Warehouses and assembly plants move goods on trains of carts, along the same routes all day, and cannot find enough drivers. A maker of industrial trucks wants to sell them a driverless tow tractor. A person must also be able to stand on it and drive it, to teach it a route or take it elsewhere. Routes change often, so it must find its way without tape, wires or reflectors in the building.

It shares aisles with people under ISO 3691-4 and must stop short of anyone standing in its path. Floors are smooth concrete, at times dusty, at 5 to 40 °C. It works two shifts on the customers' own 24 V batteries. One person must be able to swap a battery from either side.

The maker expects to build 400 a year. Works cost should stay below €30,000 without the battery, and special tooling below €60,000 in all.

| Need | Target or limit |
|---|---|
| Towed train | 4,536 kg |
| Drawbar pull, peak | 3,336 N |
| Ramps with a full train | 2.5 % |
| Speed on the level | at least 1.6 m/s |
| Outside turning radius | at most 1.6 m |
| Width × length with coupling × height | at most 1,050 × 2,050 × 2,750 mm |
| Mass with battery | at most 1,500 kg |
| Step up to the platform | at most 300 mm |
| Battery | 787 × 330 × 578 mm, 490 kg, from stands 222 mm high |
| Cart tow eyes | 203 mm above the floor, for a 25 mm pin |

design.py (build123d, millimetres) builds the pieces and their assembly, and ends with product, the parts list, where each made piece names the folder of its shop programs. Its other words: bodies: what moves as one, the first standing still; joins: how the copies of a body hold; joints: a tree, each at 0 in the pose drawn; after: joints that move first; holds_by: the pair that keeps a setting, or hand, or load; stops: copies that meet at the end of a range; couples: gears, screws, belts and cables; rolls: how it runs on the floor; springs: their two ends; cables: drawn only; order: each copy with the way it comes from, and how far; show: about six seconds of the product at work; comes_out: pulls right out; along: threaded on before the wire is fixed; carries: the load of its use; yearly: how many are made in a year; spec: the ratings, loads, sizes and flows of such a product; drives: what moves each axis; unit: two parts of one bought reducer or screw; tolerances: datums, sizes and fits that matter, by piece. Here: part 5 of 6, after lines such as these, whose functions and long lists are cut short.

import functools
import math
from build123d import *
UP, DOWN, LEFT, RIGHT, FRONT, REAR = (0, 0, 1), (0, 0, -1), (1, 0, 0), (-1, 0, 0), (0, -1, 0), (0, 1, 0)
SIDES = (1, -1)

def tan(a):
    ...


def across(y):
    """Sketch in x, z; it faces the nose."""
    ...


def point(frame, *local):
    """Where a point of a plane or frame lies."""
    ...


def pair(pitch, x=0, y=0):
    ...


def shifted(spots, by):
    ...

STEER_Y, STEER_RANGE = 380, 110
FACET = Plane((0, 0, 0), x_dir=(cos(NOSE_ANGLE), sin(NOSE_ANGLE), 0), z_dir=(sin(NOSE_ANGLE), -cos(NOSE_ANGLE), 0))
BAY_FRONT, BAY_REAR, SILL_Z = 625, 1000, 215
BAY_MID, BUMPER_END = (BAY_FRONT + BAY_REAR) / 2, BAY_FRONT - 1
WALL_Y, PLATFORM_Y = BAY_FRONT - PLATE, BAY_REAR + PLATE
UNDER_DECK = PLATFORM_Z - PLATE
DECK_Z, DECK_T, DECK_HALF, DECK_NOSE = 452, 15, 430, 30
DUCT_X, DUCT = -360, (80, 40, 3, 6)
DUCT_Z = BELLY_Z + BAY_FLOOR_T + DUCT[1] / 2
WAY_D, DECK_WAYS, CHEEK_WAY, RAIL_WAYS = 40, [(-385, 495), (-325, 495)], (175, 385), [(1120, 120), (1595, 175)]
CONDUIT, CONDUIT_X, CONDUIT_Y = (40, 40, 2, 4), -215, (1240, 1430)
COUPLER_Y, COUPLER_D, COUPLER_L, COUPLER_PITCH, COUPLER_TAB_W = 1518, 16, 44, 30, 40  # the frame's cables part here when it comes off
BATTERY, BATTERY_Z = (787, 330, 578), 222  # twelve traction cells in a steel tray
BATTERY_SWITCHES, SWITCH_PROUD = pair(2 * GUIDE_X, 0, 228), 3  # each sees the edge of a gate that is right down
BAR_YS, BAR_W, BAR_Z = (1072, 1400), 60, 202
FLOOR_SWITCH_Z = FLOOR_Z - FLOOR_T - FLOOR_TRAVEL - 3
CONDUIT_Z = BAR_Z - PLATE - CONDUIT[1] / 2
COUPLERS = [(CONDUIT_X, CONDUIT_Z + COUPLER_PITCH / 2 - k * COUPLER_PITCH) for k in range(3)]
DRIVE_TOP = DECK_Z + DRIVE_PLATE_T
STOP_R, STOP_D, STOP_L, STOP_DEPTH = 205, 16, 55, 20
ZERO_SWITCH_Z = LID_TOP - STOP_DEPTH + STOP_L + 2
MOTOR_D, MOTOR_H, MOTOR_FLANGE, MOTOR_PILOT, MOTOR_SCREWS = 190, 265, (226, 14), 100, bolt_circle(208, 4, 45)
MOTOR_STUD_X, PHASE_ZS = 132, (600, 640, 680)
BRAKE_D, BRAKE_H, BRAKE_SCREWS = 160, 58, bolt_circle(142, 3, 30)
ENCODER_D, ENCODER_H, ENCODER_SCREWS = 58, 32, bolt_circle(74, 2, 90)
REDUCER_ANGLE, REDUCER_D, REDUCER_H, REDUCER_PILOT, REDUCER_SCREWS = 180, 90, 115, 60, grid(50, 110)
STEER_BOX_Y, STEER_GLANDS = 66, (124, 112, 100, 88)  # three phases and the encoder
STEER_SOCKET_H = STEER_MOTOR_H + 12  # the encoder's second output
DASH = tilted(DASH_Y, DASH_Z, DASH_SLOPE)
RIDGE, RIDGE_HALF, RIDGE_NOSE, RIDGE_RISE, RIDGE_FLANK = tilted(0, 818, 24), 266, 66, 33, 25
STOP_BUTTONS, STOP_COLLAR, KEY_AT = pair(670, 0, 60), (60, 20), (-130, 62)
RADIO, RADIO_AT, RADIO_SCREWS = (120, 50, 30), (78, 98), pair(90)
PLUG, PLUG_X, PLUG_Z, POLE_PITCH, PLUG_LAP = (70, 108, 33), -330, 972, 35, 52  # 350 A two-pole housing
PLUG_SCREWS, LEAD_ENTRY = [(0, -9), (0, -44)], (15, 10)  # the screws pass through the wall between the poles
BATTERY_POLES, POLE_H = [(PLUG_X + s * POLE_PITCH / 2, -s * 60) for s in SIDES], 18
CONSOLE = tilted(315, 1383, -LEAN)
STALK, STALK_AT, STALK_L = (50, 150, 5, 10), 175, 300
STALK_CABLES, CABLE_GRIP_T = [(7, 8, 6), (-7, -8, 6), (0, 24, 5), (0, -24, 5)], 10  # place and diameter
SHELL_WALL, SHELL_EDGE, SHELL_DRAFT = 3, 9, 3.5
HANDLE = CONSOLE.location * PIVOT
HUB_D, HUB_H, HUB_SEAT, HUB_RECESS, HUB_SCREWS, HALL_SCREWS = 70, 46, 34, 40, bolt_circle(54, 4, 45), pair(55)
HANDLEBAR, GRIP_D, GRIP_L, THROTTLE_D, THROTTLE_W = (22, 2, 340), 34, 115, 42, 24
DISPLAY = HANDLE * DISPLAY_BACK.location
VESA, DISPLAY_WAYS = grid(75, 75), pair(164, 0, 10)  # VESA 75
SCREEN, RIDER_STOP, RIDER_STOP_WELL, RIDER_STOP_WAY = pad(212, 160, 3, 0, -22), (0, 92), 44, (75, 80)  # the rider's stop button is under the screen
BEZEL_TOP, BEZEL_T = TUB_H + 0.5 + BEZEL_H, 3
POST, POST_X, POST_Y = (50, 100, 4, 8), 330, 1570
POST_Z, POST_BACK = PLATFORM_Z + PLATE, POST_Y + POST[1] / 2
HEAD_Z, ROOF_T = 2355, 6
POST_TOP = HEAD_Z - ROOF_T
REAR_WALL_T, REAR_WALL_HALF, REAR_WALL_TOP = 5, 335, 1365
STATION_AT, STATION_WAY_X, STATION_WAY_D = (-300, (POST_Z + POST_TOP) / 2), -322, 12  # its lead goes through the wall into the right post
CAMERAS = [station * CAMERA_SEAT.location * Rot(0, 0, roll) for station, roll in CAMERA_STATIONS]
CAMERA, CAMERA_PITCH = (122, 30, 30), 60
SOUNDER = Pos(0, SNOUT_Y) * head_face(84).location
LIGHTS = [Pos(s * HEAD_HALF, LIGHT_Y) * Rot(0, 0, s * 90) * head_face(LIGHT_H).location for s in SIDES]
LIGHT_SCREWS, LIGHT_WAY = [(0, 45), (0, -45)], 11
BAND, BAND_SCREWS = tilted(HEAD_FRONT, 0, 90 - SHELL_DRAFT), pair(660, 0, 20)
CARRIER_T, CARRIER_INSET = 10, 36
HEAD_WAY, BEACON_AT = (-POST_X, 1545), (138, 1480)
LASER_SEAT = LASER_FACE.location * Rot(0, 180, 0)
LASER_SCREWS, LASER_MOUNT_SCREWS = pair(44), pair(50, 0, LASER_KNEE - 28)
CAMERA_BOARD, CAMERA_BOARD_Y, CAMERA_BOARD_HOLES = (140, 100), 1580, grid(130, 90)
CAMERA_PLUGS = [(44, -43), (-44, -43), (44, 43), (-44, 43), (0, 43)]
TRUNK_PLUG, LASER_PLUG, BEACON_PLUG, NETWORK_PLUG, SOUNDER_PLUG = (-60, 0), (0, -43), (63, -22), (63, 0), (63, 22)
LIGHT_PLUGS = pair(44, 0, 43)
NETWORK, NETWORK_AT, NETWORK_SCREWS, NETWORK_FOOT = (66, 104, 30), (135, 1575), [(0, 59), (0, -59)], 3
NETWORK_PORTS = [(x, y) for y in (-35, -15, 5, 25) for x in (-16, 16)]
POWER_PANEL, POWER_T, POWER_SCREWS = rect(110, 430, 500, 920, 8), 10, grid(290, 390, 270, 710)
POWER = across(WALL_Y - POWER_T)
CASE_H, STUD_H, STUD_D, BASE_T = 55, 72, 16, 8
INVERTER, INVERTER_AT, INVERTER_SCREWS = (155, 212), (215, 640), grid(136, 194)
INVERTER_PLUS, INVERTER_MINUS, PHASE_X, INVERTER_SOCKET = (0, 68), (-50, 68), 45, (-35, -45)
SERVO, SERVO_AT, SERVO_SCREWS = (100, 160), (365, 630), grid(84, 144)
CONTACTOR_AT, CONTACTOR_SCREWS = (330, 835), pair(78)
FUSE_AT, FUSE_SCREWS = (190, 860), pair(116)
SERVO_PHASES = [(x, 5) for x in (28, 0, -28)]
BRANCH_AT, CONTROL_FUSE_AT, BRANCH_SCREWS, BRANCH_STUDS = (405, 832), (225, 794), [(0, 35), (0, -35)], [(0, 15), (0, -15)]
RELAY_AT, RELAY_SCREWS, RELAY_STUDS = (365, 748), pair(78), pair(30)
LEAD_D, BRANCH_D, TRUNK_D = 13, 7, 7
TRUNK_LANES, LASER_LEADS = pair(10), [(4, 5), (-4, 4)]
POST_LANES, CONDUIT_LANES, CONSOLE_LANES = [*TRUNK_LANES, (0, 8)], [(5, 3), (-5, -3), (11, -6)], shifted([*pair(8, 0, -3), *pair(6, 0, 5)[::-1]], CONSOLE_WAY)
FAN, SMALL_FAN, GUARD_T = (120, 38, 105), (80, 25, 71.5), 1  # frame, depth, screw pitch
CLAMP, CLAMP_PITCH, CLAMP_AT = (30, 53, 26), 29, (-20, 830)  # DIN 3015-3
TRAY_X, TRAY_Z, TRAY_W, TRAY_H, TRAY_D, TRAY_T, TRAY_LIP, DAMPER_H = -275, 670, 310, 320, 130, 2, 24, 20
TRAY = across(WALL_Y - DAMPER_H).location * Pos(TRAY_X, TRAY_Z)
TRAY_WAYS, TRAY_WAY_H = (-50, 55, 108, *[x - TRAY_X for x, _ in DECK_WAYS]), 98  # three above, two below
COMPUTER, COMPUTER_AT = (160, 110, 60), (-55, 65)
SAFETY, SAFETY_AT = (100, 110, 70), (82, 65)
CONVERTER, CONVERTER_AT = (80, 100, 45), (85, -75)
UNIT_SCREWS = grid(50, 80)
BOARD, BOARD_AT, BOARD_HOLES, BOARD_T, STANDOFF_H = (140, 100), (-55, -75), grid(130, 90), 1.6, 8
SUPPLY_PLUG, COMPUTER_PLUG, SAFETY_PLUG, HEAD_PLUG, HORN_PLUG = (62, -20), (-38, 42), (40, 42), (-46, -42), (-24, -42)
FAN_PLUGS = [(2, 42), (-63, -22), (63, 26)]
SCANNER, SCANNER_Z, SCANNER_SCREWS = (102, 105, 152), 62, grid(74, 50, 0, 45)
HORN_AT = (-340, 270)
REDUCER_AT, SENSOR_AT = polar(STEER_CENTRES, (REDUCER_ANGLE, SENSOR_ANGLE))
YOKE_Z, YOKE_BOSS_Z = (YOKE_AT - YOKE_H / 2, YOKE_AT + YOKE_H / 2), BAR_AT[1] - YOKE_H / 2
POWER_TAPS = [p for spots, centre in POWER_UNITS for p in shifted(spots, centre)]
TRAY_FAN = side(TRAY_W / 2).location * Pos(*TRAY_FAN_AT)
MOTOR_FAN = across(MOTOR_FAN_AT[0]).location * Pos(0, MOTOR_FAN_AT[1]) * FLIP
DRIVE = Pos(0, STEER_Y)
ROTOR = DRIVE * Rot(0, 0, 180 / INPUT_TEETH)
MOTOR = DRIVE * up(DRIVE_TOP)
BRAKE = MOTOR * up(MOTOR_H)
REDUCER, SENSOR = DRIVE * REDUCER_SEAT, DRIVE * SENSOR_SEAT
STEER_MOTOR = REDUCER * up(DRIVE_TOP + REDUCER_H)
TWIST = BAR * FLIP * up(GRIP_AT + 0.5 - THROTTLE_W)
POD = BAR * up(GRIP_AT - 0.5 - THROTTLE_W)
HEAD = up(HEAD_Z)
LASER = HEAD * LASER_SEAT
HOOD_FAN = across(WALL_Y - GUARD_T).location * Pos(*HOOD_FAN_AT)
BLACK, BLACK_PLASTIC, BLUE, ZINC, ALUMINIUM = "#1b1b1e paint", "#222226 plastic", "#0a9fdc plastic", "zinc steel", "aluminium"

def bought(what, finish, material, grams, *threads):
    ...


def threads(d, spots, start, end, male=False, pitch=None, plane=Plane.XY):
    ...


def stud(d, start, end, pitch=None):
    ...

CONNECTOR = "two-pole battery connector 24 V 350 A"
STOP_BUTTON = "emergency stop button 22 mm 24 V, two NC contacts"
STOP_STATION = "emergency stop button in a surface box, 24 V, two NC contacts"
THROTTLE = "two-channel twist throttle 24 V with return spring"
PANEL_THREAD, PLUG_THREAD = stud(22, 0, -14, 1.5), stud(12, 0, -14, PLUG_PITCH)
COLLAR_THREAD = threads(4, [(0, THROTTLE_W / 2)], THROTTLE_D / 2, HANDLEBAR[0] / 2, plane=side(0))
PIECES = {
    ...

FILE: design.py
    **{n: bought("large washer for M6, 18 across", "blackened steel", "steel", 3) for n in ("Console washer", "Head washer")},
    "Static strap": bought("conductive rubber earthing strap, 240 long", "black rubber", "rubber", 35),
    "Battery": bought("lead-acid traction battery 24 V 510 Ah in steel tray", "#2a252c paint", "steel", 490000),
    "Battery socket": bought(CONNECTOR, "#c0281e plastic", "PC", 160),
    "Battery plug": bought(CONNECTOR, "#c0281e plastic", "PC", 160),
    "Traction inverter": bought("AC traction inverter 24 V 450 A with precharge input", BLACK_PLASTIC, "aluminium", 2800),
    "Steering inverter": bought("steering inverter 24 V 70 A with precharge input", BLACK_PLASTIC, "aluminium", 1100),
    "Line contactor": bought("line contactor 24 V 250 A with monitor contact", "dark grey plastic", "bakelite", 950),
    "Main fuse": bought("fuse holder 24 V with a 250 A fuse", "white plastic", "bakelite", 220),
    "Steering fuse": bought("fuse holder 24 V with a 50 A fuse", "white plastic", "bakelite", 90),
    "Control fuse": bought("fuse holder 24 V with a 15 A fuse", "white plastic", "bakelite", 90),
    "Steering contactor": bought("contactor 24 V 80 A with monitor contact", "dark grey plastic", "bakelite", 200),
    "Fan": bought("axial fan 120x38 24 V 10 W, 230 m3/h", BLACK_PLASTIC, "PA6", 300),
    "Tray fan": bought("axial fan 80x25 24 V 3 W, 70 m3/h", BLACK_PLASTIC, "PA6", 90),
    "Finger guard": bought("stamped finger guard, size 120", "blackened steel", "steel", 50),
    "Ethernet switch": bought("Ethernet switch 24 V 6 W, seven gigabit ports and a 2.5 gigabit uplink", "dark grey paint", "aluminium", 280),
    "Trunk coupler": bought("shielded M12 bulkhead coupler, M16x1.5 body", "nickel", "brass", 35, stud(COUPLER_D, 0, -COUPLER_L / 2, 1.5)),
    "Coupler nut": bought("lock nut M16x1.5", "nickel", "brass", 4, threads(COUPLER_D, [(0, 0)], 0, 3, pitch=1.5)),
    "Lead clamp": bought("twin cable clamp DIN 3015-3 with cover plate", BLACK_PLASTIC, "PP", 50),
    "Navigation computer": bought("fanless computer 24 V 60 W", "dark grey paint", "aluminium", 1500, threads(4, UNIT_SCREWS, 0, 10)),
    "Safety controller": bought("safety controller 24 V PL d with speed monitor and CANopen Safety", "yellow plastic", "PC", 600, threads(4, UNIT_SCREWS, 0, 10)),
    "Converter": bought("isolated DC converter 24 V 300 W", ALUMINIUM, "aluminium", 550, threads(4, UNIT_SCREWS, 0, 10)),
    "Rubber mount": bought("rubber mount 20x20 with two M6 studs", "black rubber", "rubber NR", 20, stud(6, 0, 12), stud(6, -DAMPER_H, -DAMPER_H - 10)),
    "Conduit bush": bought("ribbed cable bush for a 40 square tube", "black rubber", "rubber", 8),
    "Tray grommet": bought("cable grommet for a 40 hole", "black rubber", "rubber", 5),
    "Console grommet": bought("cable grommet for a 25 hole in a 3 wall", "black rubber", "rubber", 3),
    "Display grommet": bought("cable grommet for a 14 hole in a 3 wall and a 5 cable", "black rubber", "rubber", 1),
    "Chassis grommet": bought("cable grommet for a 40 hole in a 12 wall", "black rubber", "rubber", 9),
    "Deck grommet": bought("cable grommet for a 40 hole in a 15 wall", "black rubber", "rubber", 10),
    "Foot bush": bought("ribbed cable bush for a 34 hole", "black rubber", "rubber", 9),
    "Trunk grommet": bought("split strain-relief grommet for a 25 hole and two 7 cables", "black rubber", "rubber", 5),
    "Safety scanner": bought("safety laser scanner 24 V, 270 degrees, 5.5 m protective field, 8 switched field sets", BLACK, "aluminium", 1200,
                             threads(5, SCANNER_SCREWS, 0, 10, plane=across(SCANNER[1] / 2))),
    "Upper laser": bought("laser scanner 24 V 4 W, 10 m, Ethernet", BLACK_PLASTIC, "aluminium", 250, threads(5, LASER_SCREWS, 0, 10)),
    "Stereo camera": bought("stereo camera pair 12 V 3 W, gigabit Ethernet", BLACK, "aluminium", 180, threads(4, pair(CAMERA_PITCH), 0, 10)),
    "Touch panel": bought("touch display 10.4 inch 24 V 15 W, with a hole for a 22 mm device", BLACK_PLASTIC, "aluminium", 2100,
                          threads(4, VESA, SHELL_WALL, SHELL_WALL + 12)),
    "Radio": bought("Wi-Fi radio with antenna 24 V 4 W", "light grey plastic", "aluminium", 220, threads(4, RADIO_SCREWS, 0, 10)),
    "Horn": bought("disc horn 24 V 36 W", BLACK, "steel", 280, stud(8, 0, -14)),
    "Beacon": bought("LED strobe beacon 24 V 5 W", "#8f9296 plastic", "PC", 130),
    "Status light": bought("green LED status light 24 V 1.5 W", "#bfe8d4 plastic", "PC", 45, threads(4, LIGHT_SCREWS, 0, 6)),
    "Sounder": bought("panel sounder 22 mm 24 V", "#0c0c0c plastic", "PA6", 25, PANEL_THREAD),
    "Stop button": bought(STOP_BUTTON, "#e6c832 plastic", "PA6", 60, PANEL_THREAD),
    "Stop knob": bought(STOP_BUTTON, "#d0281e plastic", "PA6", 20),
    "Stop station": bought(STOP_STATION, "#e6c832 plastic", "PC", 170),
    "Station knob": bought(STOP_STATION, "#d0281e plastic", "PA6", 20),
    "Key switch": bought("key switch 22 mm 24 V 20 A", BLACK_PLASTIC, "zinc", 70, PANEL_THREAD),
    "Panel nut": bought("panel nut M22x1.5", BLACK_PLASTIC, "PA6", 3, threads(22, [(0, 0)], 0, 5, pitch=1.5)),
    "Hex standoff": bought("hexagon standoff M3, 10 high", "brass", "brass", 2, stud(3, 0, -6), threads(3, [(0, 0)], 10, 3)),
    "Handle bush": bought("flanged bronze bush, bore 25", "bronze", "sintered bronze", 25),
    "Handle sensor": bought("two-channel Hall angle sensor 24 V, 4 to 20 mA", BLACK_PLASTIC, "PA6", 40),
    "Left grip": bought("rubber grip for a 22 bar", "dark grey rubber", "rubber", 60),
    "Switch pod": bought("handlebar switch 24 V with horn and brake buttons", BLACK_PLASTIC, "PA6", 45, COLLAR_THREAD),
    "Throttle body": bought(THROTTLE, BLACK_PLASTIC, "PA6", 40, COLLAR_THREAD),
    "Throttle grip": bought(THROTTLE, "dark grey rubber", "PA6", 70),
}


# ================================================================ bodies and joins
def copies(name, last, first=1):
    return [f"{name}-{k}" for k in range(first, last + 1)]


def one(*names):
    """Copies by name; a name without a number is the piece's first copy."""
    return [n if n[-1].isdigit() else n + "-1" for n in names]


def join(how, base, *others):
    return [[*one(other, base), how] for other in others]


BODIES = {
    "frame": one("Front bulkhead"),
    "swivel": one("Gear housing", "Lower bearing cup", "Upper bearing cup", "Wheel seal", "Wheel bearing cup", "Side cover", "Cover O-ring", "Drain plug",
                  "Cover bearing cup", "Sealing cap", "Gearbox lid", "Breather", "Level plug", "Grease nipple", "Input seal", "Ring gear", "Slewing ring inner", "Steering stop",
                  "Breather washer", *copies("Drain washer", 2), *copies("Side cover screw", 8), *copies("Lid dowel", 2), *copies("Lid screw", 10),
                  *copies("Ring dowel", 2), *copies("Ring screw", 8)),
    "drive wheel": one("Wheel shaft", "Wheel bearing cone", "Crown wheel", "Cover bearing cone", "Shaft washer", "Shaft bolt", "Drive hub", "Drive tyre",
                       "Crown shim", "Preload shim", "Cover distance ring", *copies("Crown key", 2), *copies("Lock washer", 6), *copies("Wheel bolt", 5)),
    "bevel shaft": one("Bevel pinion", "Lower bearing cone", "Bevel spacer", "Spur wheel", "Upper bearing cone", "Pinion shim", "Upper shim", "Grease ring",
                       "Lower distance ring", "Upper distance ring", "Tab washer", "Shaft nut"),
    "traction rotor": one("Traction rotor", "Input pinion", "Pinion washer-2", "Pinion lock washer-2", "Pinion screw-2", "Brake disc", "Motor encoder hub",
                          *copies("Motor key", 2)),
    "steering pinion": one("Reducer output", "Steering pinion", "Pinion washer", "Pinion lock washer", "Pinion screw"),
    "steering rotor": one("Steering rotor", "Reducer input"),
    "sensor gear": one("Steering encoder shaft", "Sensor gear", "Sensor gear key", "Sensor gear washer", "Sensor gear lock washer", "Sensor gear screw"),
    "left wheel": one("Rear hub-1", "Rear tyre-1", *copies("Rear bearing outer", 2)),
    "right wheel": one("Rear hub-2", "Rear tyre-2", *copies("Rear bearing outer", 4, 3)),
    "handle": one("Handle shaft", "Handle yoke", "Handle stop", "Handlebar", "Left grip", "Throttle body", "Switch pod", "Friction washer", "Handle clip",
                  "Handle magnet", "Yoke pin", "Cross pin", *copies("Set screw", 2), *copies("Handle washer", 2)),
    "throttle": one("Throttle grip"),
    "floor plate": one("Floor plate", "Mat", *copies("Floor rib", 2), *copies("Spring guide", 4)),
    "hitch pin": one("Hitch pin"),
    "plunger": one("Plunger"),
}

# Welds are MIG, and cut edges are broken before coating. ABS is solvent-cemented; the hood's cleats are cemented on at fitting.
# Screws without a lock washer or lock nut go in with thread locker, and the gearbox lid lies on anaerobic sealant; neither is drawn
JOINS = [
    *join("weld", "Front bulkhead", "Bay floor", "Roller comb-1", "Drive deck", *copies("Side rail", 2), *copies("Drive cheek", 2), *copies("Gate guide", 2), *copies("Dash bracket", 2)),
    *join("weld", "Rear bulkhead", "Bay floor", "Roller comb-2", "Rear deck", *copies("Side rail", 2), *copies("Inner rail", 2), *copies("Gate guide", 4, 3)),
    *join("weld", "Front bulkhead", *copies("Battery stop", 4), *copies("Battery ramp", 2)),
    *join("weld", "Rear bulkhead", *copies("Battery stop", 8, 5), *copies("Battery ramp", 4, 3)),
    *join("weld", "Bay floor", "Cable duct", *copies("Side rail", 2)),
    *join("weld", "Drive deck", "Stay post", *copies("Drive cheek", 2)),
    *join("weld", "Stay post", "Nose stay"),
    *join("weld", "Spring bar-1", *copies("Inner rail", 2)),
    *join("weld", "Spring bar-2", "Conduit", *copies("Inner rail", 2)),
    *join("weld", "Tail plate", "Rear deck", *copies("Inner rail", 2)),
    *join("weld", "Rear deck", "Coupler tab", *copies("Side rail", 2), *copies("Inner rail", 2)),
    *join("weld", "Bumper", "Bumper bar"),
    *join("weld", "Bumper bar", *copies("Bumper shelf", 2)),
    *join("weld", "Floor plate", *copies("Floor rib", 2), *copies("Spring guide", 4)),
    *join("weld", "Hitch plate", "Upper jaw", "Lower jaw"),
    *join("weld", "Fork back", "Dash bearer", *copies("Fork cheek", 2)),
    *join("weld", "Fork web", *copies("Fork cheek", 2)),
    *join("weld", "Stalk", "Console plate", *copies("Stalk sleeve", 4)),
    *[j for base in ("Stalk", "Console plate") for j in join("weld", base, *copies("Console rib", 2))],
    *join("weld", "Roof plate", "Crosshead", *copies("Gusset", 2), *copies("Head lug", 2)),
    *[j for k in (1, 2) for j in join("weld", f"Post-{k}", f"Post foot-{k}", f"Gusset-{k}", "Crosshead", "Roof plate", "Rear wall")],
    *[j for k in (1, 2) for j in join("weld", f"Side panel-{k}", f"Gate-{k}", f"Gate handle-{k}")],
    *join("press", "Gear housing", "Lower bearing cup", "Wheel bearing cup", "Wheel seal", *copies("Lid dowel", 2)),
    *join("press", "Gearbox lid", "Upper bearing cup", "Input seal", "Steering stop-1", *copies("Ring dowel", 2)),
    *join("press", "Side cover", "Cover bearing cup", "Sealing cap"),
    *join("press", "Bevel pinion", "Lower bearing cone", "Upper bearing cone"),
    *join("press", "Wheel shaft", "Wheel bearing cone", "Cover bearing cone"),
    *join("overmould", "Drive hub", "Drive tyre"),
    *[j for k in (1, 2) for j in join("overmould", f"Rear hub-{k}", f"Rear tyre-{k}")],
    *join("press", "Drive plate", *copies("Steering stop", 3, 2)),
    *[j for k in (1, 2) for j in join("press", f"Rear hub-{k}", *copies("Rear bearing outer", 2 * k, 2 * k - 1))],
    *[j for k in range(1, 5) for j in join("press", f"Roller-{k}", *copies("Roller bearing", 2 * k, 2 * k - 1))],
    *[j for k in (1, 2) for j in join("rests", f"Roller comb-{k}", *copies("Roller axle", 4), *copies("Gate", 2))],
    *[j for k in range(1, 5) for j in join("rests", f"Roller-{k}", "Battery")],
    *join("press", "Electronics tray", *copies("Clinch nut", 8), *copies("Clinch standoff", 4)),  # the sheet flows into their undercuts
    *join("press", "Handle housing", *copies("Handle bush", 2)),
    *join("press", "Handle yoke", "Handle stop", "Yoke pin", "Cross pin"),
    *join("press", "Handlebar", "Left grip"),
    *join("press", "Camera carrier", *copies("Carrier dowel", 2)),
    *[j for k in range(1, 5) for j in join("press", f"Cover boss-{k}", f"Cover insert-{k}")],  # knurled and melted in
    *join("press", "Conduit", *copies("Conduit bush", 2)),
    *join("press", "Rear deck", "Foot bush"),
    *join("press", "Roof plate", "Trunk grommet"),
    *join("glue", "Hood", *copies("Hood cleat", 2), *copies("Cover boss", 4)),
    *join("glue", "Handle shaft", "Handle magnet"),
    *join("glue", "Stalk", "Cable grip"),
    *join("glue", "Floor plate", "Mat"),
    *join("glue", "Rear deck", *copies("Step tread", 2)),
    *join("glue", "Backrest plate", "Backrest"),
]


# ================================================================ order of assembly
def put(way, travel, *names):
    return {"put": [n if n.startswith("@") else one(n)[0] for n in names], "from": tuple(way), "travel": travel}


def via(moves, *names):
    """Several straight moves, each (way, length), from the place outward."""
    return {"put": put(UP, 0, *names)["put"], "path": [tuple(Vector(way) * length) for way, length in moves]}


def poured(name):
    return {"put": one(name), "in_place": "poured"}


def group(name, first, *steps):
    return {"group": name, "steps": [{"put": put(UP, 0, *first)["put"]}, *steps]}


def normal(frame, sign=1):
    return tuple(Plane(frame).z_dir * sign) if isinstance(frame, Location) else tuple(frame.z_dir * sign)


CHASSIS_STEPS = [
    {"put": one("Bay floor")},
    put(UP, 100, "Cable duct"), put(FRONT, 100, "Front bulkhead"), put(REAR, 100, "Rear bulkhead"),
    put(UP, 1000, *copies("Roller comb", 2)), put(UP, 900, *copies("Gate guide", 4)), put(UP, 900, *copies("Battery ramp", 4)),
    via([(REAR, 40), (UP, 900)], *copies("Battery stop", 4)), via([(FRONT, 40), (UP, 900)], *copies("Battery stop", 8, 5)),
    put(FRONT, 600, *copies("Drive cheek", 2)), put(UP, 700, "Drive deck"), put(FRONT, 200, "Stay post"), put(FRONT, 200, "Nose stay"),
    put(UP, 200, *copies("Dash bracket", 2)),
    put(REAR, 700, *copies("Inner rail", 2)), put(UP, 900, *copies("Spring bar", 2)), put(DOWN, 200, "Conduit"), put(REAR, 100, "Tail plate"),
    put(LEFT, 100, "Side rail-1"), put(RIGHT, 100, "Side rail-2"), put(UP, 900, "Rear deck"), put(DOWN, 250, "Coupler tab"),
    via([(FRONT, 30), (DOWN, 200)], *copies("Trunk coupler", 3)), via([(REAR, 30), (DOWN, 200)], *copies("Coupler nut", 3)),
    via([(FRONT, 20), (DOWN, 200)], "Conduit bush-1"), via([(REAR, 20), (DOWN, 200)], "Conduit bush-2"),
    put(RIGHT, 200, "Chassis grommet-1"), put(LEFT, 200, "Chassis grommet-4"),
    via([(LEFT, 25), (DOWN, 200)], *copies("Chassis grommet", 3, 2)), put(UP, 700, *copies("Deck grommet", 2)),
    group("scanner", ["Scanner hanger"], put(DOWN, 420, *copies("Levelling screw", 3)), put(UP, 60, *copies("Levelling nut", 3)),
          put(UP, 60, *copies("Spherical washer", 3)), put(FRONT, 200, "Safety scanner"), put(REAR, 40, *copies("Scanner screw", 4))),
    put(DOWN, 450, "@scanner"), put(UP, 700, *copies("Spherical washer", 6, 4)), put(UP, 700, *copies("Levelling nut", 6, 4)),
    put(FRONT, 700, *copies("Battery switch", 2)), put(FRONT, 700, *copies("Thin nut", 5, 4)), put(UP, 700, "Horn"),
]

DRIVE_STEPS = [
    group("bevel shaft", ["Bevel pinion"], put(UP, 150, "Pinion shim"), put(UP, 150, "Lower distance ring"), put(UP, 150, "Lower bearing cone"),
          put(UP, 150, "Bevel spacer"), put(UP, 80, "Spur wheel"), put(UP, 50, "Upper shim"), put(UP, 50, "Grease ring"), put(UP, 50, "Upper bearing cone"),
          put(UP, 20, "Upper distance ring"), put(UP, 20, "Tab washer"), put(UP, 20, "Shaft nut")),
    group("side cover", ["Side cover"], put(LEFT, 80, "Cover bearing cup"), put(RIGHT, 40, "Cover O-ring"), put(LEFT, 60, "Drain washer"), put(LEFT, 60, "Drain plug")),
    group("lid", ["Gearbox lid"], put(DOWN, 40, "Upper bearing cup"), put(FRONT, 40, "Grease nipple"),
          put(UP, 40, "Input seal", "Breather washer"), put(UP, 80, "Steering stop-1", "Breather", *copies("Ring dowel", 2))),
    group("drive wheel", ["Drive hub"], poured("Drive tyre")),
    group("drive plate", ["Drive plate"], put(DOWN, 80, *copies("Steering stop", 3, 2))),
    group("traction motor", ["Traction motor", "Traction rotor"], put(Plane(ROTOR).x_dir, 150, *copies("Motor key", 2)),
          put(DOWN, 60, "Input pinion"), put(DOWN, 30, "Pinion washer-2"), put(DOWN, 30, "Pinion lock washer-2"), put(DOWN, 40, "Pinion screw-2"),
          put(UP, 120, "Brake", "Brake disc"), put(UP, 120, *copies("Brake screw", 3)),
          put(UP, 60, "Motor encoder", "Motor encoder hub"), put(UP, 60, *copies("Motor encoder screw", 2))),
    group("steering reducer", ["Steering reducer", "Reducer output", "Reducer input"], put(DOWN, 60, "Steering pinion"),
          put(DOWN, 30, "Pinion washer"), put(DOWN, 30, "Pinion lock washer"), put(DOWN, 40, "Pinion screw")),
    group("steering encoder", ["Steering encoder", "Steering encoder shaft"], put(Plane(SENSOR).x_dir, 60, "Sensor gear key"), put(DOWN, 60, "Sensor gear"),
          put(DOWN, 30, "Sensor gear washer"), put(DOWN, 30, "Sensor gear lock washer"), put(DOWN, 40, "Sensor gear screw")),
    group("drive unit", ["Gear housing"], put(UP, 150, "Lower bearing cup"), put(RIGHT, 200, "Wheel bearing cup"),
          put(FRONT, 40, "Drain washer-2"), put(FRONT, 40, "Level plug"), put(UP, 250, "@bevel shaft"),
          put(RIGHT, 200, "Wheel bearing cone"), put(RIGHT, 200, "Wheel seal"), put(RIGHT, 320, "Wheel shaft"),
          put(LEFT, 150, "Crown shim"), via([(DOWN, 15), (LEFT, 150)], "Crown key-1"), via([(UP, 15), (LEFT, 150)], "Crown key-2"),
          put(LEFT, 150, "Crown wheel"), put(LEFT, 100, "Preload shim"), put(LEFT, 100, "Cover distance ring"),
          put(LEFT, 120, "@side cover"), put(LEFT, 120, *copies("Side cover screw", 8)), put(LEFT, 120, "Cover bearing cone"),
          put(LEFT, 100, "Shaft washer"), put(LEFT, 100, "Lock washer-6"), put(LEFT, 100, "Shaft bolt"), put(LEFT, 100, "Sealing cap"),
          put(UP, 60, *copies("Lid dowel", 2)), put(UP, 100, "@lid"), put(UP, 100, *copies("Lid screw", 10)),
          put(RIGHT, 200, "@drive wheel"), put(RIGHT, 200, *copies("Lock washer", 5)), put(RIGHT, 200, *copies("Wheel bolt", 5)),
          put(UP, 80, "Ring gear"), put(UP, 80, "Slewing ring inner", "Slewing ring outer"), put(UP, 100, *copies("Ring screw", 8)),
          put(UP, 100, "@drive plate"), put(UP, 60, *copies("Slewing screw", 8)), put(UP, 100, "Zero switch"), put(UP, 60, "Thin nut-1"),
          put(UP, 150, "@steering encoder"), put(UP, 120, *copies("Steering encoder screw", 4)),
          put(UP, 250, "@traction motor"), put(UP, 400, *copies("Motor screw", 4)),
          put(UP, 500, "@steering reducer"), put(UP, 400, *copies("Reducer screw", 4)),
          put(UP, 300, "Steering motor", "Steering rotor"), put(UP, 300, *copies("Steering motor screw", 4))),
    put(UP, 1100, "@drive unit"), put(UP, 700, *copies("Drive bolt", 8)),
    group("motor fan", ["Fan bracket"], put(REAR, 60, "Fan-2"), put(REAR, 100, *copies("Fan screw", 8, 5))),
    put(UP, 700, "@motor fan"), put(UP, 700, *copies("Fan bracket screw", 2)),
]


def rear_wheel_steps(k, out, inward):
    return [
        group(f"rear wheel {k}", [f"Rear hub-{k}"], poured(f"Rear tyre-{k}"),
              put(out, 60, f"Rear bearing inner-{2 * k - 1}", f"Rear bearing outer-{2 * k - 1}"), put(inward, 120, f"Inner spacer-{k}"),
              put(inward, 60, f"Rear bearing inner-{2 * k}", f"Rear bearing outer-{2 * k}")),
        put(DOWN, 300, f"@rear wheel {k}"), put(DOWN, 200, f"Outer spacer-{k}"), put(out, 220, f"Rear axle-{k}"),
        put(DOWN, 200, f"Keeper-{k}"), put(DOWN, 200, f"Lock washer-{6 + k}"), via([(inward, 40), (DOWN, 200)], f"Keeper screw-{k}"),
    ]


def roller_steps(k):
    return [group(f"roller {k}", [f"Roller-{k}"], put(FRONT, 40, f"Roller bearing-{2 * k - 1}"), put(REAR, 40, f"Roller bearing-{2 * k}"), put(FRONT, 400, f"Roller axle-{k}")),
            put(UP, 950, f"@roller {k}")]


PLATFORM_STEPS = [
    *rear_wheel_steps(1, LEFT, RIGHT), *rear_wheel_steps(2, RIGHT, LEFT),
    *[step for k in range(1, 5) for step in roller_steps(k)],
    group("hitch", ["Hitch plate"], put(REAR, 150, "Upper jaw"), put(REAR, 150, "Lower jaw")),
    put(REAR, 150, "@hitch"), put(REAR, 200, *copies("Hitch bolt", 4)), put(UP, 950, "Hitch pin"), put(LEFT, 550, "Plunger body", "Plunger"),
    put(REAR, 200, "Static strap"), put(REAR, 200, "Strap screw"),
    put(DOWN, 300, *copies("Floor switch", 2)), put(UP, 900, *copies("Thin nut", 3, 2)), put(UP, 900, *copies("Floor spring", 4)),
    group("floor", ["Floor plate"], put(DOWN, 100, *copies("Spring guide", 4)), put(DOWN, 100, *copies("Floor rib", 2)), put(UP, 50, "Mat")),
    put(UP, 900, "@floor"), via([(RIGHT, 25), (DOWN, 260)], *copies("Floor pin", 2)), via([(LEFT, 25), (DOWN, 260)], *copies("Floor pin", 4, 3)),
    put(UP, 850, *copies("Step tread", 2)),
]

ELECTRIC_STEPS = [
    group("power panel", ["Power panel"], put(FRONT, 100, "Traction inverter", "Steering inverter", "Line contactor", "Main fuse", "Steering fuse"),
          put(FRONT, 100, "Control fuse", "Steering contactor"), put(FRONT, 100, *copies("Power unit screw", len(POWER_TAPS)))),
    put(UP, 300, "Lead clamp"), via([(FRONT, 50), (UP, 300)], "Clamp screw"),
    via([(FRONT, 15), (LEFT, 400)], "@power panel"), via([(FRONT, 100), (LEFT, 400)], *copies("Power panel screw", 4)),
    put(FRONT, 650, "Battery socket", "Battery plug"), put(FRONT, 650, *copies("Socket screw", 2)), via([(FRONT, 60), (RIGHT, 400)], *copies("Rubber mount", 4)),
    group("electronics", ["Electronics tray"], put(REAR, 150, *copies("Clinch nut", 4), *copies("Clinch standoff", 4)),
          via([(RIGHT, 20), (FRONT, 150)], *copies("Clinch nut", 8, 5)), put(LEFT, 60, "Tray fan"), put(LEFT, 60, *copies("Tray fan screw", 4)),
          put(UP, 60, *copies("Tray grommet", 3)), put(DOWN, 60, *copies("Tray grommet", 5, 4)),
          put(FRONT, 160, "Navigation computer", "Safety controller", "Converter", "Vehicle board"),
          put(REAR, 40, *copies("Tray unit screw", 12)), put(FRONT, 160, *copies("Vehicle board screw", 4))),
    via([(FRONT, 14), (RIGHT, 400)], "@electronics"), put(FRONT, 650, *copies("Tray nut", 4)),
    via([(FRONT, 10), (RIGHT, 400)], "Electronics cover"), put(FRONT, 500, *copies("Electronics cover screw", 4)),
    put(FRONT, 650, "Finger guard"), put(FRONT, 650, "Fan-1"), put(FRONT, 650, *copies("Fan screw", 4)),
]

CONSOLE_STEPS = [
    group("fork", ["Fork cheek-1"], put(RIGHT, 80, "Fork web"), put(RIGHT, 80, "Fork cheek-2"), put(REAR, 60, "Fork back"), put(UP, 200, "Dash bearer")),
    put(UP, 300, "@fork"), put(FRONT, 650, *copies("Fork screw", 4)),
    group("handle housing", ["Handle housing"], put(DOWN, 30, "Handle bush-1"), put(UP, 50, "Handle bush-2")),
    group("handle", ["Handle yoke"], put(UP, 80, "Handle shaft", "Handle stop"), put(LEFT, 80, "Yoke pin"), put(LEFT, 300, "Handlebar"), put(REAR, 60, "Cross pin"),
          put(LEFT, 180, "Switch pod"), put(LEFT, 150, "Left grip"), put(RIGHT, 180, "Throttle body", "Throttle grip"), put(REAR, 40, *copies("Set screw", 2)),
          put(UP, 80, "Friction washer"), put(UP, 80, "Handle washer-2")),
    group("touch panel", ["Touch panel"], put(normal(DISPLAY), 100, "Stop button-3", "Stop knob-3"), put(normal(DISPLAY, -1), 120, "Panel nut-5")),
    group("display", ["Display shell"], put(normal(DISPLAY, -1), 40, "Display grommet"), put(normal(DISPLAY), 120, "@touch panel"),
          put(normal(DISPLAY, -1), 80, "Display stand"), put(normal(DISPLAY, -1), 120, *copies("Display screw", 4))),
    group("console", ["Console plate"], put(normal(CONSOLE, -1), 100, "Stalk"), put(LEFT, 350, *copies("Stalk sleeve", 4)), put(normal(CONSOLE, -1), 350, *copies("Console rib", 2)),
          put(normal(CONSOLE, -1), 60, "Cable grip"),
          put(normal(CONSOLE), 100, *copies("Console pillar", 2)), put(normal(CONSOLE, -1), 350, *copies("Console screw", 2)),
          put(normal(CONSOLE), 150, "Console shell"), put(normal(CONSOLE), 80, "Console grommet", *copies("Console washer", 2)),
          put(normal(CONSOLE), 80, *copies("Console screw", 4, 3)),
          put(UP, 250, "@handle housing"), put(DOWN, 300, *copies("Handle housing screw", 4)), put(DOWN, 350, "@handle"),
          put(UP, 200, "Handle washer-1"), put(UP, 200, "Handle clip"), put(UP, 200, "Handle magnet"),
          put(UP, 200, "Handle sensor"), put(UP, 200, *copies("Handle sensor screw", 2)), put(UP, 300, "@display"), put(DOWN, 300, *copies("Stand screw", 4))),
]

FRAME_STEPS = [
    group("frame", ["Crosshead"], put(LEFT, 100, "Post-1"), put(RIGHT, 100, "Post-2"), put(DOWN, 60, *copies("Post foot", 2)), put(UP, 60, "Roof plate"),
          put(REAR, 250, *copies("Gusset", 2)), put(REAR, 250, "Rear wall"), put(UP, 60, *copies("Head lug", 2))),
    put(UP, 1400, "@frame"), via([(UP, 60), (FRONT, 250), (UP, 2000)], *copies("Foot bolt", 8)), put(DOWN, 300, "Foot bush"),
    group("backrest", ["Backrest plate"], put(FRONT, 100, "Backrest")),
    via([(FRONT, 200), (LEFT, 700)], "@backrest"), put(REAR, 250, *copies("Backrest screw", 4)),
    put(REAR, 250, "Stop station", "Station knob"), put(REAR, 250, *copies("Station screw", 2)),
    *[group(f"camera {k}", [f"Camera mount-{k}"], put(normal(camera), 80, f"Stereo camera-{k}"), put(normal(camera, -1), 80, *copies("Camera screw", 2 * k, 2 * k - 1)))
      for k, camera in enumerate(CAMERAS, 1)],
    group("carrier", ["Camera carrier"], put(DOWN, 40, *copies("Carrier dowel", 2)), put(UP, 40, *copies("Hex standoff", 4)), put(UP, 40, "Camera board", "Ethernet switch"),
          put(UP, 40, *copies("Camera board screw", 4)), *[put(UP, 220, f"@camera {k}") for k in range(1, 6)], put(UP, 220, *copies("Mount screw", 12))),
    put(UP, 40, "Trunk grommet"), put(UP, 100, "@carrier"), put(UP, 220, *copies("Head pillar", 4)),
    via([(DOWN, 250), (REAR, 400)], "Beacon", *copies("Carrier screw", 4)), via([(DOWN, 250), (REAR, 400)], *copies("Beacon screw", 2)),
    group("upper laser", ["Laser mount"], put(normal(LASER_SEAT), 120, "Upper laser"), put(normal(LASER_SEAT, -1), 80, *copies("Laser screw", 2))),
    put(UP, 260, "@upper laser"), put(UP, 220, *copies("Laser mount screw", 2)),
    group("head shell", ["Head shell"], put(normal(SOUNDER), 80, "Sounder"), via([(normal(SOUNDER, -1), 60), (DOWN, 120)], "Panel nut-4"),
          *[put(normal(light), 60, f"Status light-{k}") for k, light in enumerate(LIGHTS, 1)],
          *[via([(normal(light, -1), 40), (DOWN, 200)], *copies("Status light screw", 2 * k, 2 * k - 1)) for k, light in enumerate(LIGHTS, 1)]),
    put(UP, 250, "@head shell"), put(UP, 40, *copies("Head washer", 4)), put(UP, 40, *copies("Head screw", 4)),
    put(normal(BAND), 1500, *copies("Head washer", 6, 5)), put(normal(BAND), 1500, *copies("Head screw", 6, 5)),
]

COVER_STEPS = [
    group("bumper", ["Bumper bar"], put(UP, 100, *copies("Bumper shelf", 2)), put(REAR, 300, "Bumper")),
    put(FRONT, 700, "@bumper"), put(LEFT, 150, "Left skirt"), put(RIGHT, 150, "Right skirt"),
    put(LEFT, 60, *copies("Side bolt", 4)), put(RIGHT, 60, *copies("Side bolt", 8, 5)), put(normal(FACET), 60, "Nose screw"),
    *[group(f"boss {k}", [f"Cover boss-{k}"], put(normal(RIDGE), 30, f"Cover insert-{k}")) for k in range(1, 5)],
    group("hood", ["Hood"], put(DOWN, 60, *copies("Hood cleat", 2)), *[put(DOWN, 650, f"@boss {k}") for k in range(1, 5)]),
    put(FRONT, 700, "@hood"), via([(normal(RIDGE), 5), (-RIDGE.y_dir, 650)], "Top cover"), via([(normal(RIDGE), 40), (FRONT, 550)], *copies("Top cover screw", 4)),
    group("dash", ["Dash"], put(normal(DASH), 100, "Stop button-1", "Stop knob-1"), put(normal(DASH), 100, "Stop button-2", "Stop knob-2"),
          put(normal(DASH), 100, "Key switch", "Radio"), put(normal(DASH, -1), 100, *copies("Panel nut", 3), *copies("Radio screw", 2))),
    via([(UP, 145), (REAR, 80), (LEFT, 950)], "@dash"), put(normal(DASH), 1500, *copies("Dash screw", 6)),
    put(normal(CONSOLE), 300, "@console"), put(-CONSOLE.y_dir, 550, *copies("Stalk shim", 2)),
    put(LEFT, 550, *copies("Stalk bolt", 4)), put(RIGHT, 500, *copies("Stalk nut", 4)),
    put(LEFT, 900, "Battery"),
    *[group(f"gate {k}", [f"Gate-{k}"], put(inward, 40, f"Side panel-{k}"), put(out, 40, f"Gate handle-{k}")) for k, out, inward in ((1, LEFT, RIGHT), (2, RIGHT, LEFT))],
    via([(UP, 220), (LEFT, 150)], "@gate 1"), via([(UP, 220), (RIGHT, 150)], "@gate 2"),
]


# ================================================================ cables
def lead(d, finish, *corners, end="frame", carried=1):
    """A cable along straight runs, with its corners bent to four diameters where there is room; the body at its end carries its last points."""
    corners = [Vector(*p) for p in corners]
    runs = [b - a for a, b in zip(corners, corners[1:])]
    through = [(corners[0], runs[0])]
    for k, (corner, a, b) in enumerate(zip(corners[1:], runs, runs[1:])):
        room = min(a.length * (0.95 if k == 0 else 0.48), b.length * (0.95 if k == len(runs) - 2 else 0.48))
        back = min(4 * d * tan(a.get_angle(b) / 2), room)
        through += [(corner - a.normalized() * back, a), (corner + b.normalized() * back, b)]
    through.append((corners[-1], runs[-1]))
    bodies = ["frame"] * (len(through) - carried) + [end] * carried
    return {"d": d, "finish": finish, "through": [[body, tuple(p), tuple(way.normalized())] for body, (p, way) in zip(bodies, through)]}


def on_panel(centre, spot=(0, 0), height=STUD_H):
    return point(POWER, centre[0] + spot[0], centre[1] + spot[1], height)


def into_tray(way, lane, outside, row, height):
    """Through a grommet, in its own lane, to a socket of a unit on the tray."""
    x, h = TRAY_WAYS[way] + lane[0], TRAY_WAY_H + lane[1]
    return [point(TRAY, x, outside - TRAY_Z, h), point(TRAY, x, row, h), point(TRAY, x, row, height)]


def from_below(way, lane, outside, spot, height, dive=0):
    """Up through a lower grommet and across the tray to a socket."""
    return [*into_tray(way, lane, outside, 20 - TRAY_H / 2, 0)[:2], point(TRAY, *spot, TRAY_WAY_H + lane[1] - dive), point(TRAY, *spot, height)]


def on_board(plug):
    return shifted([plug], BOARD_AT)[0]


def to_board(lane, outside, plug):
    return from_below(3, lane, outside, on_board(plug), AT_BOARD, 35)


def to_safety(lane, outside, x):
    return from_below(4, lane, outside, (x, 41), AT_SAFETY)


def through_cheek(onward):
    """From behind the nose, through the right cheek, to a deck grommet."""
    x, _, z = onward[0]
    return [(-130, 115, z), (-220, CHEEK_WAY[0], z), (x, CHEEK_WAY[0], z), *onward]


def from_key(x, y, z):
    top = point(DASH, KEY_AT[0] + x, KEY_AT[1] + y, RIDGE_RISE - 40)
    return [top, (*top[:2], z)]


def up_stalk(x, v, start, end):
    """From under the fork, up inside the stalk."""
    foot = point(CONSOLE, x, STALK_AT + v, -STALK_L - 30)
    return [(*foot[:2], start), foot, point(CONSOLE, x, STALK_AT + v, end)]


def through_console(k, start, inside, outside):
    """Up the stalk, across the console at one height, and out of its grommet to another."""
    return [*up_stalk(*STALK_CABLES[k][:2], start, inside), *[point(CONSOLE, *CONSOLE_LANES[k], h) for h in (inside, outside)]]


def to_display(k):
    """From over the tray, up the stalk and out of the console's grommet, in a loop to a plug of the display."""
    loop = [(40, -35, -60)] * k + [(*DISPLAY_WAYS[k], z) for z in (-55, SHELL_WALL - 18)]
    return [*through_console(k, OVER_TRAY, 38 + 8 * k, 110), *[point(DISPLAY, *p) for p in loop]]


def through_clamp(k, z):
    """From a pole of the socket, along the bulkhead, through the clamp."""
    y, lane = WALL_Y - CLAMP[2] / 2, CLAMP_AT[1] + SIDES[k] * CLAMP_PITCH / 2
    return [(POLE_XS[k], POLE_Y, SOCKET_END), (POLE_XS[k], POLE_Y, z), (CLAMP_AT[0] - 95, y, z), (CLAMP_AT[0] - 40, y, lane), (CLAMP_AT[0] + 60, y, lane)]


def under_platform(lane, x, drop=0):
    """From the drive deck, through the duct and the inner rail."""
    way_y, way_z = RAIL_WAYS[0]
    run = [(DECK_WAYS[0][1] - drop, DUCT_Z - drop), (PLATFORM_Y + 20, DUCT_Z - drop), (way_y - lane, way_z - drop)]
    return [*[(DUCT_X + lane, *p) for p in run], (x, *run[-1])]


def to_coupler(k, lane, drop=0):
    """Under the platform and through the conduit."""
    x, z = shifted(CONDUIT_LANES, (CONDUIT_X, CONDUIT_Z))[k]
    return [*under_platform(lane, x, drop), (x, CONDUIT_Y[0] - 30, z), (x, CONDUIT_Y[1] + 12, z),
            *[(CONDUIT_X, COUPLER_Y - y, COUPLERS[k][1]) for y in (COUPLER_L, COUPLER_L / 2)]]


def into_post(k):
    """From a coupler, through the inner rail and into the foot of the right post."""
    (x, z), (lane, back), (way_y, way_z) = COUPLERS[k], POST_LANES[k], RAIL_WAYS[1]
    post = [(way_y, way_z + lane), (POST_Y, UNDER_DECK - 20), (POST_Y, POST_Z + 100)]
    return [(x, COUPLER_Y + COUPLER_L / 2, z), (x, way_y + back, z), (x - 60, way_y + back, way_z + lane), *[(lane - POST_X, y + back, h) for y, h in post]]


def up_post(k, height):
    """On up the post into the head."""
    return [*into_post(k), *[(POST_LANES[k][0] - POST_X, HEAD_WAY[1], z) for z in (POST_TOP - 100, HEAD_Z + height)]]


def to_handlebar(s, collar):
    """From the handle sensor, round the tongue and under the handle's axis to a control on the bar."""
    under = YOKE_Z[0] - 4
    route = [(18, 0, HUB_H + 14), (45, 0, HUB_H + 14), (78, -50, 30), (78, -50, -40), (30, -30, under), (3, 0, under), (35, 45, under)]
    return [*[point(HANDLE, s * x, y, z) for x, y, z in route], *[point(collar, -r, 0, THROTTLE_W / 2) for r in (50, THROTTLE_D / 2)]]


RED, DARK, PALE, ORANGE = "#b3261e rubber", "black rubber", "#cfd2a8 rubber", "#d9701e rubber"
LUG_H, OVER_TRAY, UNDER_TRAY, SWITCH_END = STUD_H - 7, 884, DECK_Z - 60, BAY_FRONT + SWITCH_PROUD - 68
LUG_Y = WALL_Y - POWER_T - LUG_H
POLE_Y, POLE_TOP, POLE_XS = WALL_Y - PLUG[2] / 2, BATTERY_Z + BATTERY[2] + POLE_H, [p[0] for p in BATTERY_POLES]
PLUG_TOP, SOCKET_END = PLUG_Z + 1.5 * PLUG[1] - PLUG_LAP, PLUG_Z - PLUG[1] / 2 + LEAD_ENTRY[1]
AT_COMPUTER, AT_SAFETY, AT_CONVERTER, AT_BOARD = TRAY_T + COMPUTER[2], TRAY_T + SAFETY[2], TRAY_T + CONVERTER[2], STANDOFF_H + BOARD_T + 6
HEAD_BOARD = HEAD * Pos(0, CAMERA_BOARD_Y, CARRIER_T + 10 + BOARD_T)


def to_head_board(plug, height=60):
    return [point(HEAD_BOARD, *plug, height), point(HEAD_BOARD, *plug, 0)]


def to_network(port, height):
    return [point(HEAD * Pos(*NETWORK_AT), *NETWORK_PORTS[port], h) for h in (height, CARRIER_T + NETWORK[2] + 2)]

# Rails
#   battery, 24 V, 210 A rated and 450 A for seconds: 350 A plug, 250 A fuse, line contactor, traction inverter; 50 mm2 leads; no pole on the chassis
#   steering, 24 V, 30 A rated and 60 A for seconds: from ahead of the line contactor, 50 A fuse, steering contactor; 10 mm2 leads
#   control, 24 V 12 A: 15 A control fuse, key switch, isolated converter; 2.5 mm2 leads; feeds computer, safety controller, sensors and vehicle board
#   precharge and the inverters' logic, 24 V 1 A: from the key switch to both inverters' sockets; the contactors close on charged links
#   horn, fans and head, 24 V 4 A: the vehicle board's 6.3 A fuse
#   cameras, 12 V 1.3 A, and each board's logic, 5 V 0.1 A: switching regulators on the boards
# Drivers and inputs
#   traction motor, 450 A peak: traction inverter, three phase leads; temperature sensor: the inverter; encoder: the inverter and the safety controller
#   steering motor, 60 A peak: steering inverter, three 10 mm2 phase leads and its encoder's lead; zero switch: the same inverter
#   absolute steering encoder: the steering inverter and the safety controller, which checks it against the steering motor's encoder
#   and stops the tractor when the two angles differ by 2 degrees
#   brake, 1.7 A, and the contactors' coils, 0.8 and 0.3 A: safe outputs of the safety controller
#   four stop buttons (two on the dash, one under the screen, one over the hitch),
#   scanner, floor switches, the gates' battery switches, handle sensor and throttle: the safety controller, on two channels, with its 24 V
#   horn and brake buttons: console cable to the safety controller; horn, 1.5 A, and three fans, 1 A: vehicle board
#   display, radio and the scanner's data: computer; the data of cameras and upper laser: Ethernet switch, and one shielded Cat 6A cable to the computer
#   supply of the head's units, the cameras' trigger, beacon, sounder and status lights: camera board, by the trunk in the right post
# Stopping
#   The scan is levelled with the tractor on its wheels, to lie 150 over the floor at the field's end.
#   Driverless, the safety controller caps the speed at 1.6 m/s; the 1.0 m/s for a dusty ramp still wants a means of recognising one.
#   Scanner, brake button, floor or an open gate: the motor brakes on a watched ramp, and the brake falls at standstill or when the ramp is missed.
#   A stop button drops line contactor and brake at once; the brake's 4.2 kN are the tyre's grip on a clean floor. The steering contactor drops only at standstill.
# Cooling
#   Air comes up round the drive deck's edge and leaves by the fan in the front bulkhead: 150 m3/h carry 700 W with a rise of 14 K.
#   A second fan blows on the traction motor; the tray's fan draws the fresh air over computer, safety controller and converter.
# Ties hold the harnesses every 250 and beside each grommet; ties, lugs and signal plugs are not drawn
CABLES = [
    # battery to plug
    *[lead(LEAD_D, DARK, (x, BAY_MID + y, POLE_TOP), (x, BAY_MID + y, 900), (x, POLE_Y + 90, 960), (x, POLE_Y + 90, PLUG_TOP + 42), (x, POLE_Y, PLUG_TOP + 42),
           (x, POLE_Y, PLUG_TOP - LEAD_ENTRY[1])) for x, y in BATTERY_POLES],
    # plug to fuse, contactor and traction inverter, and back
    lead(LEAD_D, RED, *through_clamp(0, 877), (100, LUG_Y, FUSE_AT[1]), on_panel(FUSE_AT, (-43, 0), LUG_H)),
    lead(LEAD_D, RED, on_panel(FUSE_AT, (43, 0), LUG_H), on_panel(CONTACTOR_AT, (-8, 25), LUG_H)),
    lead(LEAD_D, RED, on_panel(CONTACTOR_AT, (-6, -31), LUG_H), on_panel(INVERTER_AT, shifted([INVERTER_PLUS], (6, 6))[0], LUG_H)),
    lead(LEAD_D, DARK, *through_clamp(1, 861), (70, LUG_Y, INVERTER_AT[1] + INVERTER_MINUS[1]),
         on_panel(INVERTER_AT, shifted([INVERTER_MINUS], (-8, 0))[0], LUG_H)),
    # traction motor, its encoder and its temperature sensor
    *[lead(12, ORANGE, on_panel((INVERTER_AT[0] + PHASE_X, z)), (INVERTER_AT[0] + PHASE_X, STEER_Y, z), (MOTOR_STUD_X, STEER_Y, z)) for z in PHASE_ZS],
    lead(6, DARK, on_panel(INVERTER_AT, INVERTER_SOCKET), on_panel(INVERTER_AT, INVERTER_SOCKET, 160), (180, 443, DRIVE_TOP + MOTOR_H + BRAKE_H + ENCODER_H / 2),
         point(BRAKE, 110, 0, BRAKE_H + ENCODER_H / 2), point(BRAKE, ENCODER_D / 2 + 14, 0, BRAKE_H + ENCODER_H / 2)),
    lead(4, DARK, on_panel(INVERTER_AT, (-45, -52)), on_panel(INVERTER_AT, (-45, -52), 135), (108, STEER_Y + 60, 588), (108, STEER_Y + 22, 588)),
    lead(6, DARK, *[point(BRAKE, -x, 0, BRAKE_H + ENCODER_H / 2) for x in (ENCODER_D / 2 + 14, 100)], (-100, STEER_Y, 866), *into_tray(1, (9, 8), 866, 82, AT_SAFETY)),
    # the branch fuses' feeds and the steering inverter's supply
    *[lead(BRANCH_D, colour, on_panel(*a), on_panel(*a, h), on_panel(*b, h), on_panel(*b))
      for a, b, h, colour in (((FUSE_AT, (35, 0)), (CONTROL_FUSE_AT, BRANCH_STUDS[0]), 102, RED), ((CONTACTOR_AT, (0, 25)), (BRANCH_AT, BRANCH_STUDS[0]), 102, RED),
                              ((BRANCH_AT, BRANCH_STUDS[1]), (RELAY_AT, RELAY_STUDS[1]), 102, RED), ((RELAY_AT, RELAY_STUDS[0]), (SERVO_AT, (25, 45)), 102, RED),
                              ((INVERTER_AT, INVERTER_MINUS), (SERVO_AT, (-25, 45)), 116, DARK))],
    # its bus and precharge; steering motor, encoders and zero switch
    lead(5, DARK, on_panel(INVERTER_AT, (-15, -50)), on_panel(INVERTER_AT, (-15, -60), 96), on_panel(SERVO_AT, (-30, -50), 96), on_panel(SERVO_AT, (-30, -40))),
    *[lead(d, colour, on_panel(SERVO_AT, spot), on_panel(SERVO_AT, spot, 130), (SERVO_AT[0] + spot[0], 245, DRIVE_TOP + REDUCER_H + h),
           point(STEER_MOTOR, 0, STEER_Y - 245, h), point(STEER_MOTOR, 0, STEER_BOX_Y, h))
      for (d, colour), spot, h in zip(3 * [(BRANCH_D, ORANGE)] + [(5, DARK)], [*SERVO_PHASES, (25, -35)], STEER_GLANDS)],
    lead(5, DARK, on_panel(SERVO_AT, (5, -35)), (370, STEER_Y + SENSOR_AT[1], 575), point(SENSOR, 3, 0, 575), point(SENSOR, 3, 0, DRIVE_TOP + 68)),
    lead(5, DARK, point(SENSOR, -3, 0, DRIVE_TOP + 68), point(SENSOR, -3, 0, 866), (-150, 330, 866), *into_tray(1, (-9, 8), 866, 90, AT_SAFETY)),
    lead(5, DARK, point(STEER_MOTOR, 0, 0, STEER_SOCKET_H), point(REDUCER, 0, 0, 875), *into_tray(1, (-14, 0), 875, 78, AT_SAFETY)),
    lead(5, DARK, on_panel(SERVO_AT, (-12, -35)), (353, STEER_Y, 550), point(DRIVE, STOP_R, 0, 550), point(DRIVE, STOP_R, 0, ZERO_SWITCH_Z + 68)),
    # control fuse to key switch, on to the inverters' precharge and the converter, and back
    lead(4, RED, on_panel(CONTROL_FUSE_AT, BRANCH_STUDS[1]), on_panel(CONTROL_FUSE_AT, BRANCH_STUDS[1], 92), (90, 520, 884), (-60, 549, 884), *from_key(3, 5, 884)[::-1]),
    lead(4, RED, *from_key(3, -5, 874), (50, 525, 874), (50, 510, 660), on_panel(INVERTER_AT, (-58, -38), 92), on_panel(INVERTER_AT, (-58, -38))),
    lead(4, RED, *from_key(-5, 0, 920), *into_tray(2, (-4, -1), 905, -60, AT_CONVERTER)),
    lead(4, DARK, on_panel(INVERTER_AT, shifted([INVERTER_MINUS], (-3, 5))[0]), (162, 484, 713), (100, 484, 850), *into_tray(2, (7, 11), 850, -75, AT_CONVERTER)),
    # contactors, vehicle bus, brake and stop buttons
    lead(5, DARK, on_panel(CONTACTOR_AT, (-20, 0), CASE_H), on_panel(CONTACTOR_AT, (-20, 0), 125), (180, 478, 862), (60, 494, 862), *into_tray(2, (3, 1), 862, 70, AT_SAFETY)),
    lead(5, DARK, on_panel(RELAY_AT, (-20, 15), CASE_H), on_panel(RELAY_AT, (-45, 15), 108), (130, 494, 763), (80, 494, 852), *into_tray(2, (12, 1), 852, 70, AT_SAFETY)),
    lead(5, DARK, on_panel(INVERTER_AT, (-55, -48)), on_panel(INVERTER_AT, (-55, -48), 104), (30, 503, 640), (30, 503, 852), *into_tray(2, (7, -8), 852, 88, AT_SAFETY)),
    lead(5, DARK, point(BRAKE, -BRAKE_D / 2, 0, 40), point(BRAKE, -135, 0, 40), (-135, STEER_Y, 866), *into_tray(1, (0, 12), 866, 80, AT_SAFETY)),
    lead(5, DARK, point(DASH, *STOP_BUTTONS[0], -40), point(DASH, *STOP_BUTTONS[0], -75), (200, 503, 890), *into_tray(2, (-4, -8), 876, 88, AT_SAFETY)),
    lead(5, DARK, point(DASH, *STOP_BUTTONS[1], -40), point(DASH, *STOP_BUTTONS[1], -80), *into_tray(1, (-3, -8), 910, 88, AT_SAFETY)),
    lead(5, DARK, *into_tray(1, (3, -12), 896, 88, AT_SAFETY)[::-1], *through_console(3, 896, 22, 102),
         *[point(DISPLAY, *RIDER_STOP_WAY, z) for z in (-35, 25)], *[point(DISPLAY, *RIDER_STOP, z) for z in (25, BEZEL_TOP - 42)]),
    lead(5, DARK, *from_below(4, (0, 0), UNDER_TRAY, (72, 50), AT_SAFETY)[::-1], *to_coupler(2, 10, 8)),
    lead(5, DARK, *into_post(2), *[(STATION_WAY_X, y, STATION_AT[1]) for y in (POST_Y + 20, POST_BACK + REAR_WALL_T)]),
    # control supply and data between the units on the tray
    *[lead(5, DARK, point(TRAY, *a, ha), point(TRAY, *a, 120), point(TRAY, *b, 120), point(TRAY, *b, hb))
      for a, ha, b, hb in (((98, -55), AT_CONVERTER, (98, 41), AT_SAFETY), ((70, -55), AT_CONVERTER, (10, 60), AT_COMPUTER),
                           ((80, 68), AT_SAFETY, (10, 72), AT_COMPUTER), ((60, -95), AT_CONVERTER, on_board(SUPPLY_PLUG), AT_BOARD),
                           ((-90, 45), AT_COMPUTER, on_board(COMPUTER_PLUG), AT_BOARD))],
    lead(4, DARK, *[point(TRAY, 44, 56, h) for h in (AT_SAFETY, 92)], *[point(TRAY, *on_board(SAFETY_PLUG), h) for h in (92, AT_BOARD)]),
    # radio, display, handle sensor, throttle and switch pod
    lead(5, DARK, point(DASH, *RADIO_AT, RIDGE_RISE - 8), (RADIO_AT[0], 579, 960), (RADIO_AT[0], 562, 886), (-200, 562, 886), *into_tray(0, (8, -9), 886, 85, AT_COMPUTER)),
    lead(6, PALE, *into_tray(0, (7, 4), OVER_TRAY, 70, AT_COMPUTER)[::-1], (-200, 450, OVER_TRAY), *to_display(0)),
    lead(6, PALE, *into_tray(0, (-7, 8), OVER_TRAY, 55, AT_COMPUTER)[::-1], (-220, 435, OVER_TRAY), *to_display(1)),
    lead(5, DARK, *into_tray(1, (8, -5), OVER_TRAY, 94, AT_SAFETY)[::-1], *through_console(2, OVER_TRAY, 30, 102),
         point(HANDLE, 0, -70, HUB_H + 40), point(HANDLE, 0, -45, HUB_H + 12), point(HANDLE, 0, -18, HUB_H + 12)),
    *[lead(3, DARK, *to_handlebar(s, collar), end="handle", carried=5) for s, collar in zip(SIDES, (POD, TWIST))],
    # horn and fans
    lead(5, DARK, (HORN_AT[0], HORN_AT[1] + 46, DECK_Z + 30), (HORN_AT[0], 400, DECK_Z + 20), *to_board((11, 3), DECK_Z + 20, HORN_PLUG)),
    lead(3, DARK, point(HOOD_FAN, -FAN[0] / 2, -30, 30), point(HOOD_FAN, -80, -30, 30), *into_tray(0, (-3, -9), 895, on_board(FAN_PLUGS[0])[1], AT_BOARD)),
    lead(3, DARK, *[point(MOTOR * MOTOR_FAN, x, 40, 20) for x in (-FAN[0] / 2, -250)], (-390, 380, DECK_Z + 20), *to_board((-10, 9), DECK_Z + 20, FAN_PLUGS[1])),
    lead(3, DARK, *[point(TRAY * TRAY_FAN, -20, 0, z) for z in (2, -14)], point(TRAY, 138, -10, 62), *[point(TRAY, *on_board(FAN_PLUGS[2]), h) for h in (62, AT_BOARD)]),
    # the scanner's supply, safe outputs and field inputs, and its data
    lead(7, DARK, (-30, 90, SCANNER_Z + SCANNER[2]), (-30, 90, CHEEK_WAY[1] - 8), *through_cheek(to_safety((-5, 9), CHEEK_WAY[1] - 8, 56))),
    lead(6, DARK, (-20, 90, SCANNER_Z + SCANNER[2]), (-20, 90, CHEEK_WAY[1]), *through_cheek(from_below(3, (1, 11), CHEEK_WAY[1], (-106, 42), AT_COMPUTER))),
    # battery switches and floor switches
    lead(5, DARK, *[(BATTERY_SWITCHES[0][0], y, BATTERY_SWITCHES[0][1]) for y in (SWITCH_END, 500)],
         *[(x, y, CHEEK_WAY[1] + 8) for x, y in ((340, 300), (340, CHEEK_WAY[0]), (220, CHEEK_WAY[0]), (130, 115))], *through_cheek(to_safety((5, 9), CHEEK_WAY[1] + 8, 76))),
    lead(5, DARK, *[(BATTERY_SWITCHES[1][0], y, BATTERY_SWITCHES[1][1]) for y in (SWITCH_END, 530)], (-320, 530, 300), *to_safety((11, -2), UNDER_TRAY, 86)),
    *[lead(5, DARK, *to_safety(way, UNDER_TRAY, x)[::-1], *under_platform(lane, -60), (0, y, 135), (0, y, FLOOR_SWITCH_Z - 68))
      for way, x, lane, y in (((0, -8), 66, 12, BAR_YS[0]), ((-11, -2), 46, 5, BAR_YS[1]))],
    # trunk to the head: supply with bus, and Ethernet; their M12 plugs pass every bush and hole
    lead(TRUNK_D, DARK, *to_board((4, -8), UNDER_TRAY, HEAD_PLUG)[::-1], *to_coupler(0, -3)),
    lead(TRUNK_D, DARK, *from_below(3, (-4, 0), UNDER_TRAY, (-120, 42), AT_COMPUTER)[::-1], *to_coupler(1, -12)),
    lead(TRUNK_D, DARK, *up_post(0, 50), (-150, HEAD_WAY[1], HEAD_Z + 60), *to_head_board(TRUNK_PLUG)),
    lead(TRUNK_D, DARK, *up_post(1, 70), (-150, HEAD_WAY[1], HEAD_Z + 150), *to_network(2, 150)),
    # cameras and upper laser, each with a supply lead and a data lead; Ethernet switch, beacon, sounder and status lights
    *[lead(4, DARK, point(HEAD * camera, 0, -3, -12), point(HEAD * camera, 0, -3, -50), *to_head_board(plug, 45)) for camera, plug in zip(CAMERAS, CAMERA_PLUGS)],
    *[lead(5, DARK, point(HEAD * camera, 0, 3, -12), point(HEAD * camera, 0, 3, -50), *to_network(port, 125)) for camera, port in zip(CAMERAS, (3, 0, 5, 4, 6))],
    *[lead(d, DARK, point(LASER, -x, 42, 25), point(LASER, -x, 100, 25), *onward)
      for (x, d), onward in zip(LASER_LEADS, (to_network(1, 75), to_head_board(LASER_PLUG)))],
    lead(4, DARK, *[point(HEAD * Pos(*NETWORK_AT), 0, -5, h) for h in (CARRIER_T + NETWORK[2], 65)], *to_head_board(NETWORK_PLUG, 43)),
    lead(4, DARK, (*BEACON_AT, POST_TOP + 14), (*BEACON_AT, HEAD_Z + 55), *to_head_board(BEACON_PLUG, 35)),
    lead(4, DARK, point(HEAD * SOUNDER, 0, 0, -42), point(HEAD * SOUNDER, 0, 0, -80), *to_head_board(SOUNDER_PLUG, 80)),
    *[lead(3, DARK, point(HEAD * light, 0, 0, -10), point(HEAD * light, 0, 0, -28), (s * 180, 1650, HEAD_Z + 90), *to_head_board(plug, 70))
      for s, light, plug in zip(SIDES, LIGHTS, LIGHT_PLUGS)],
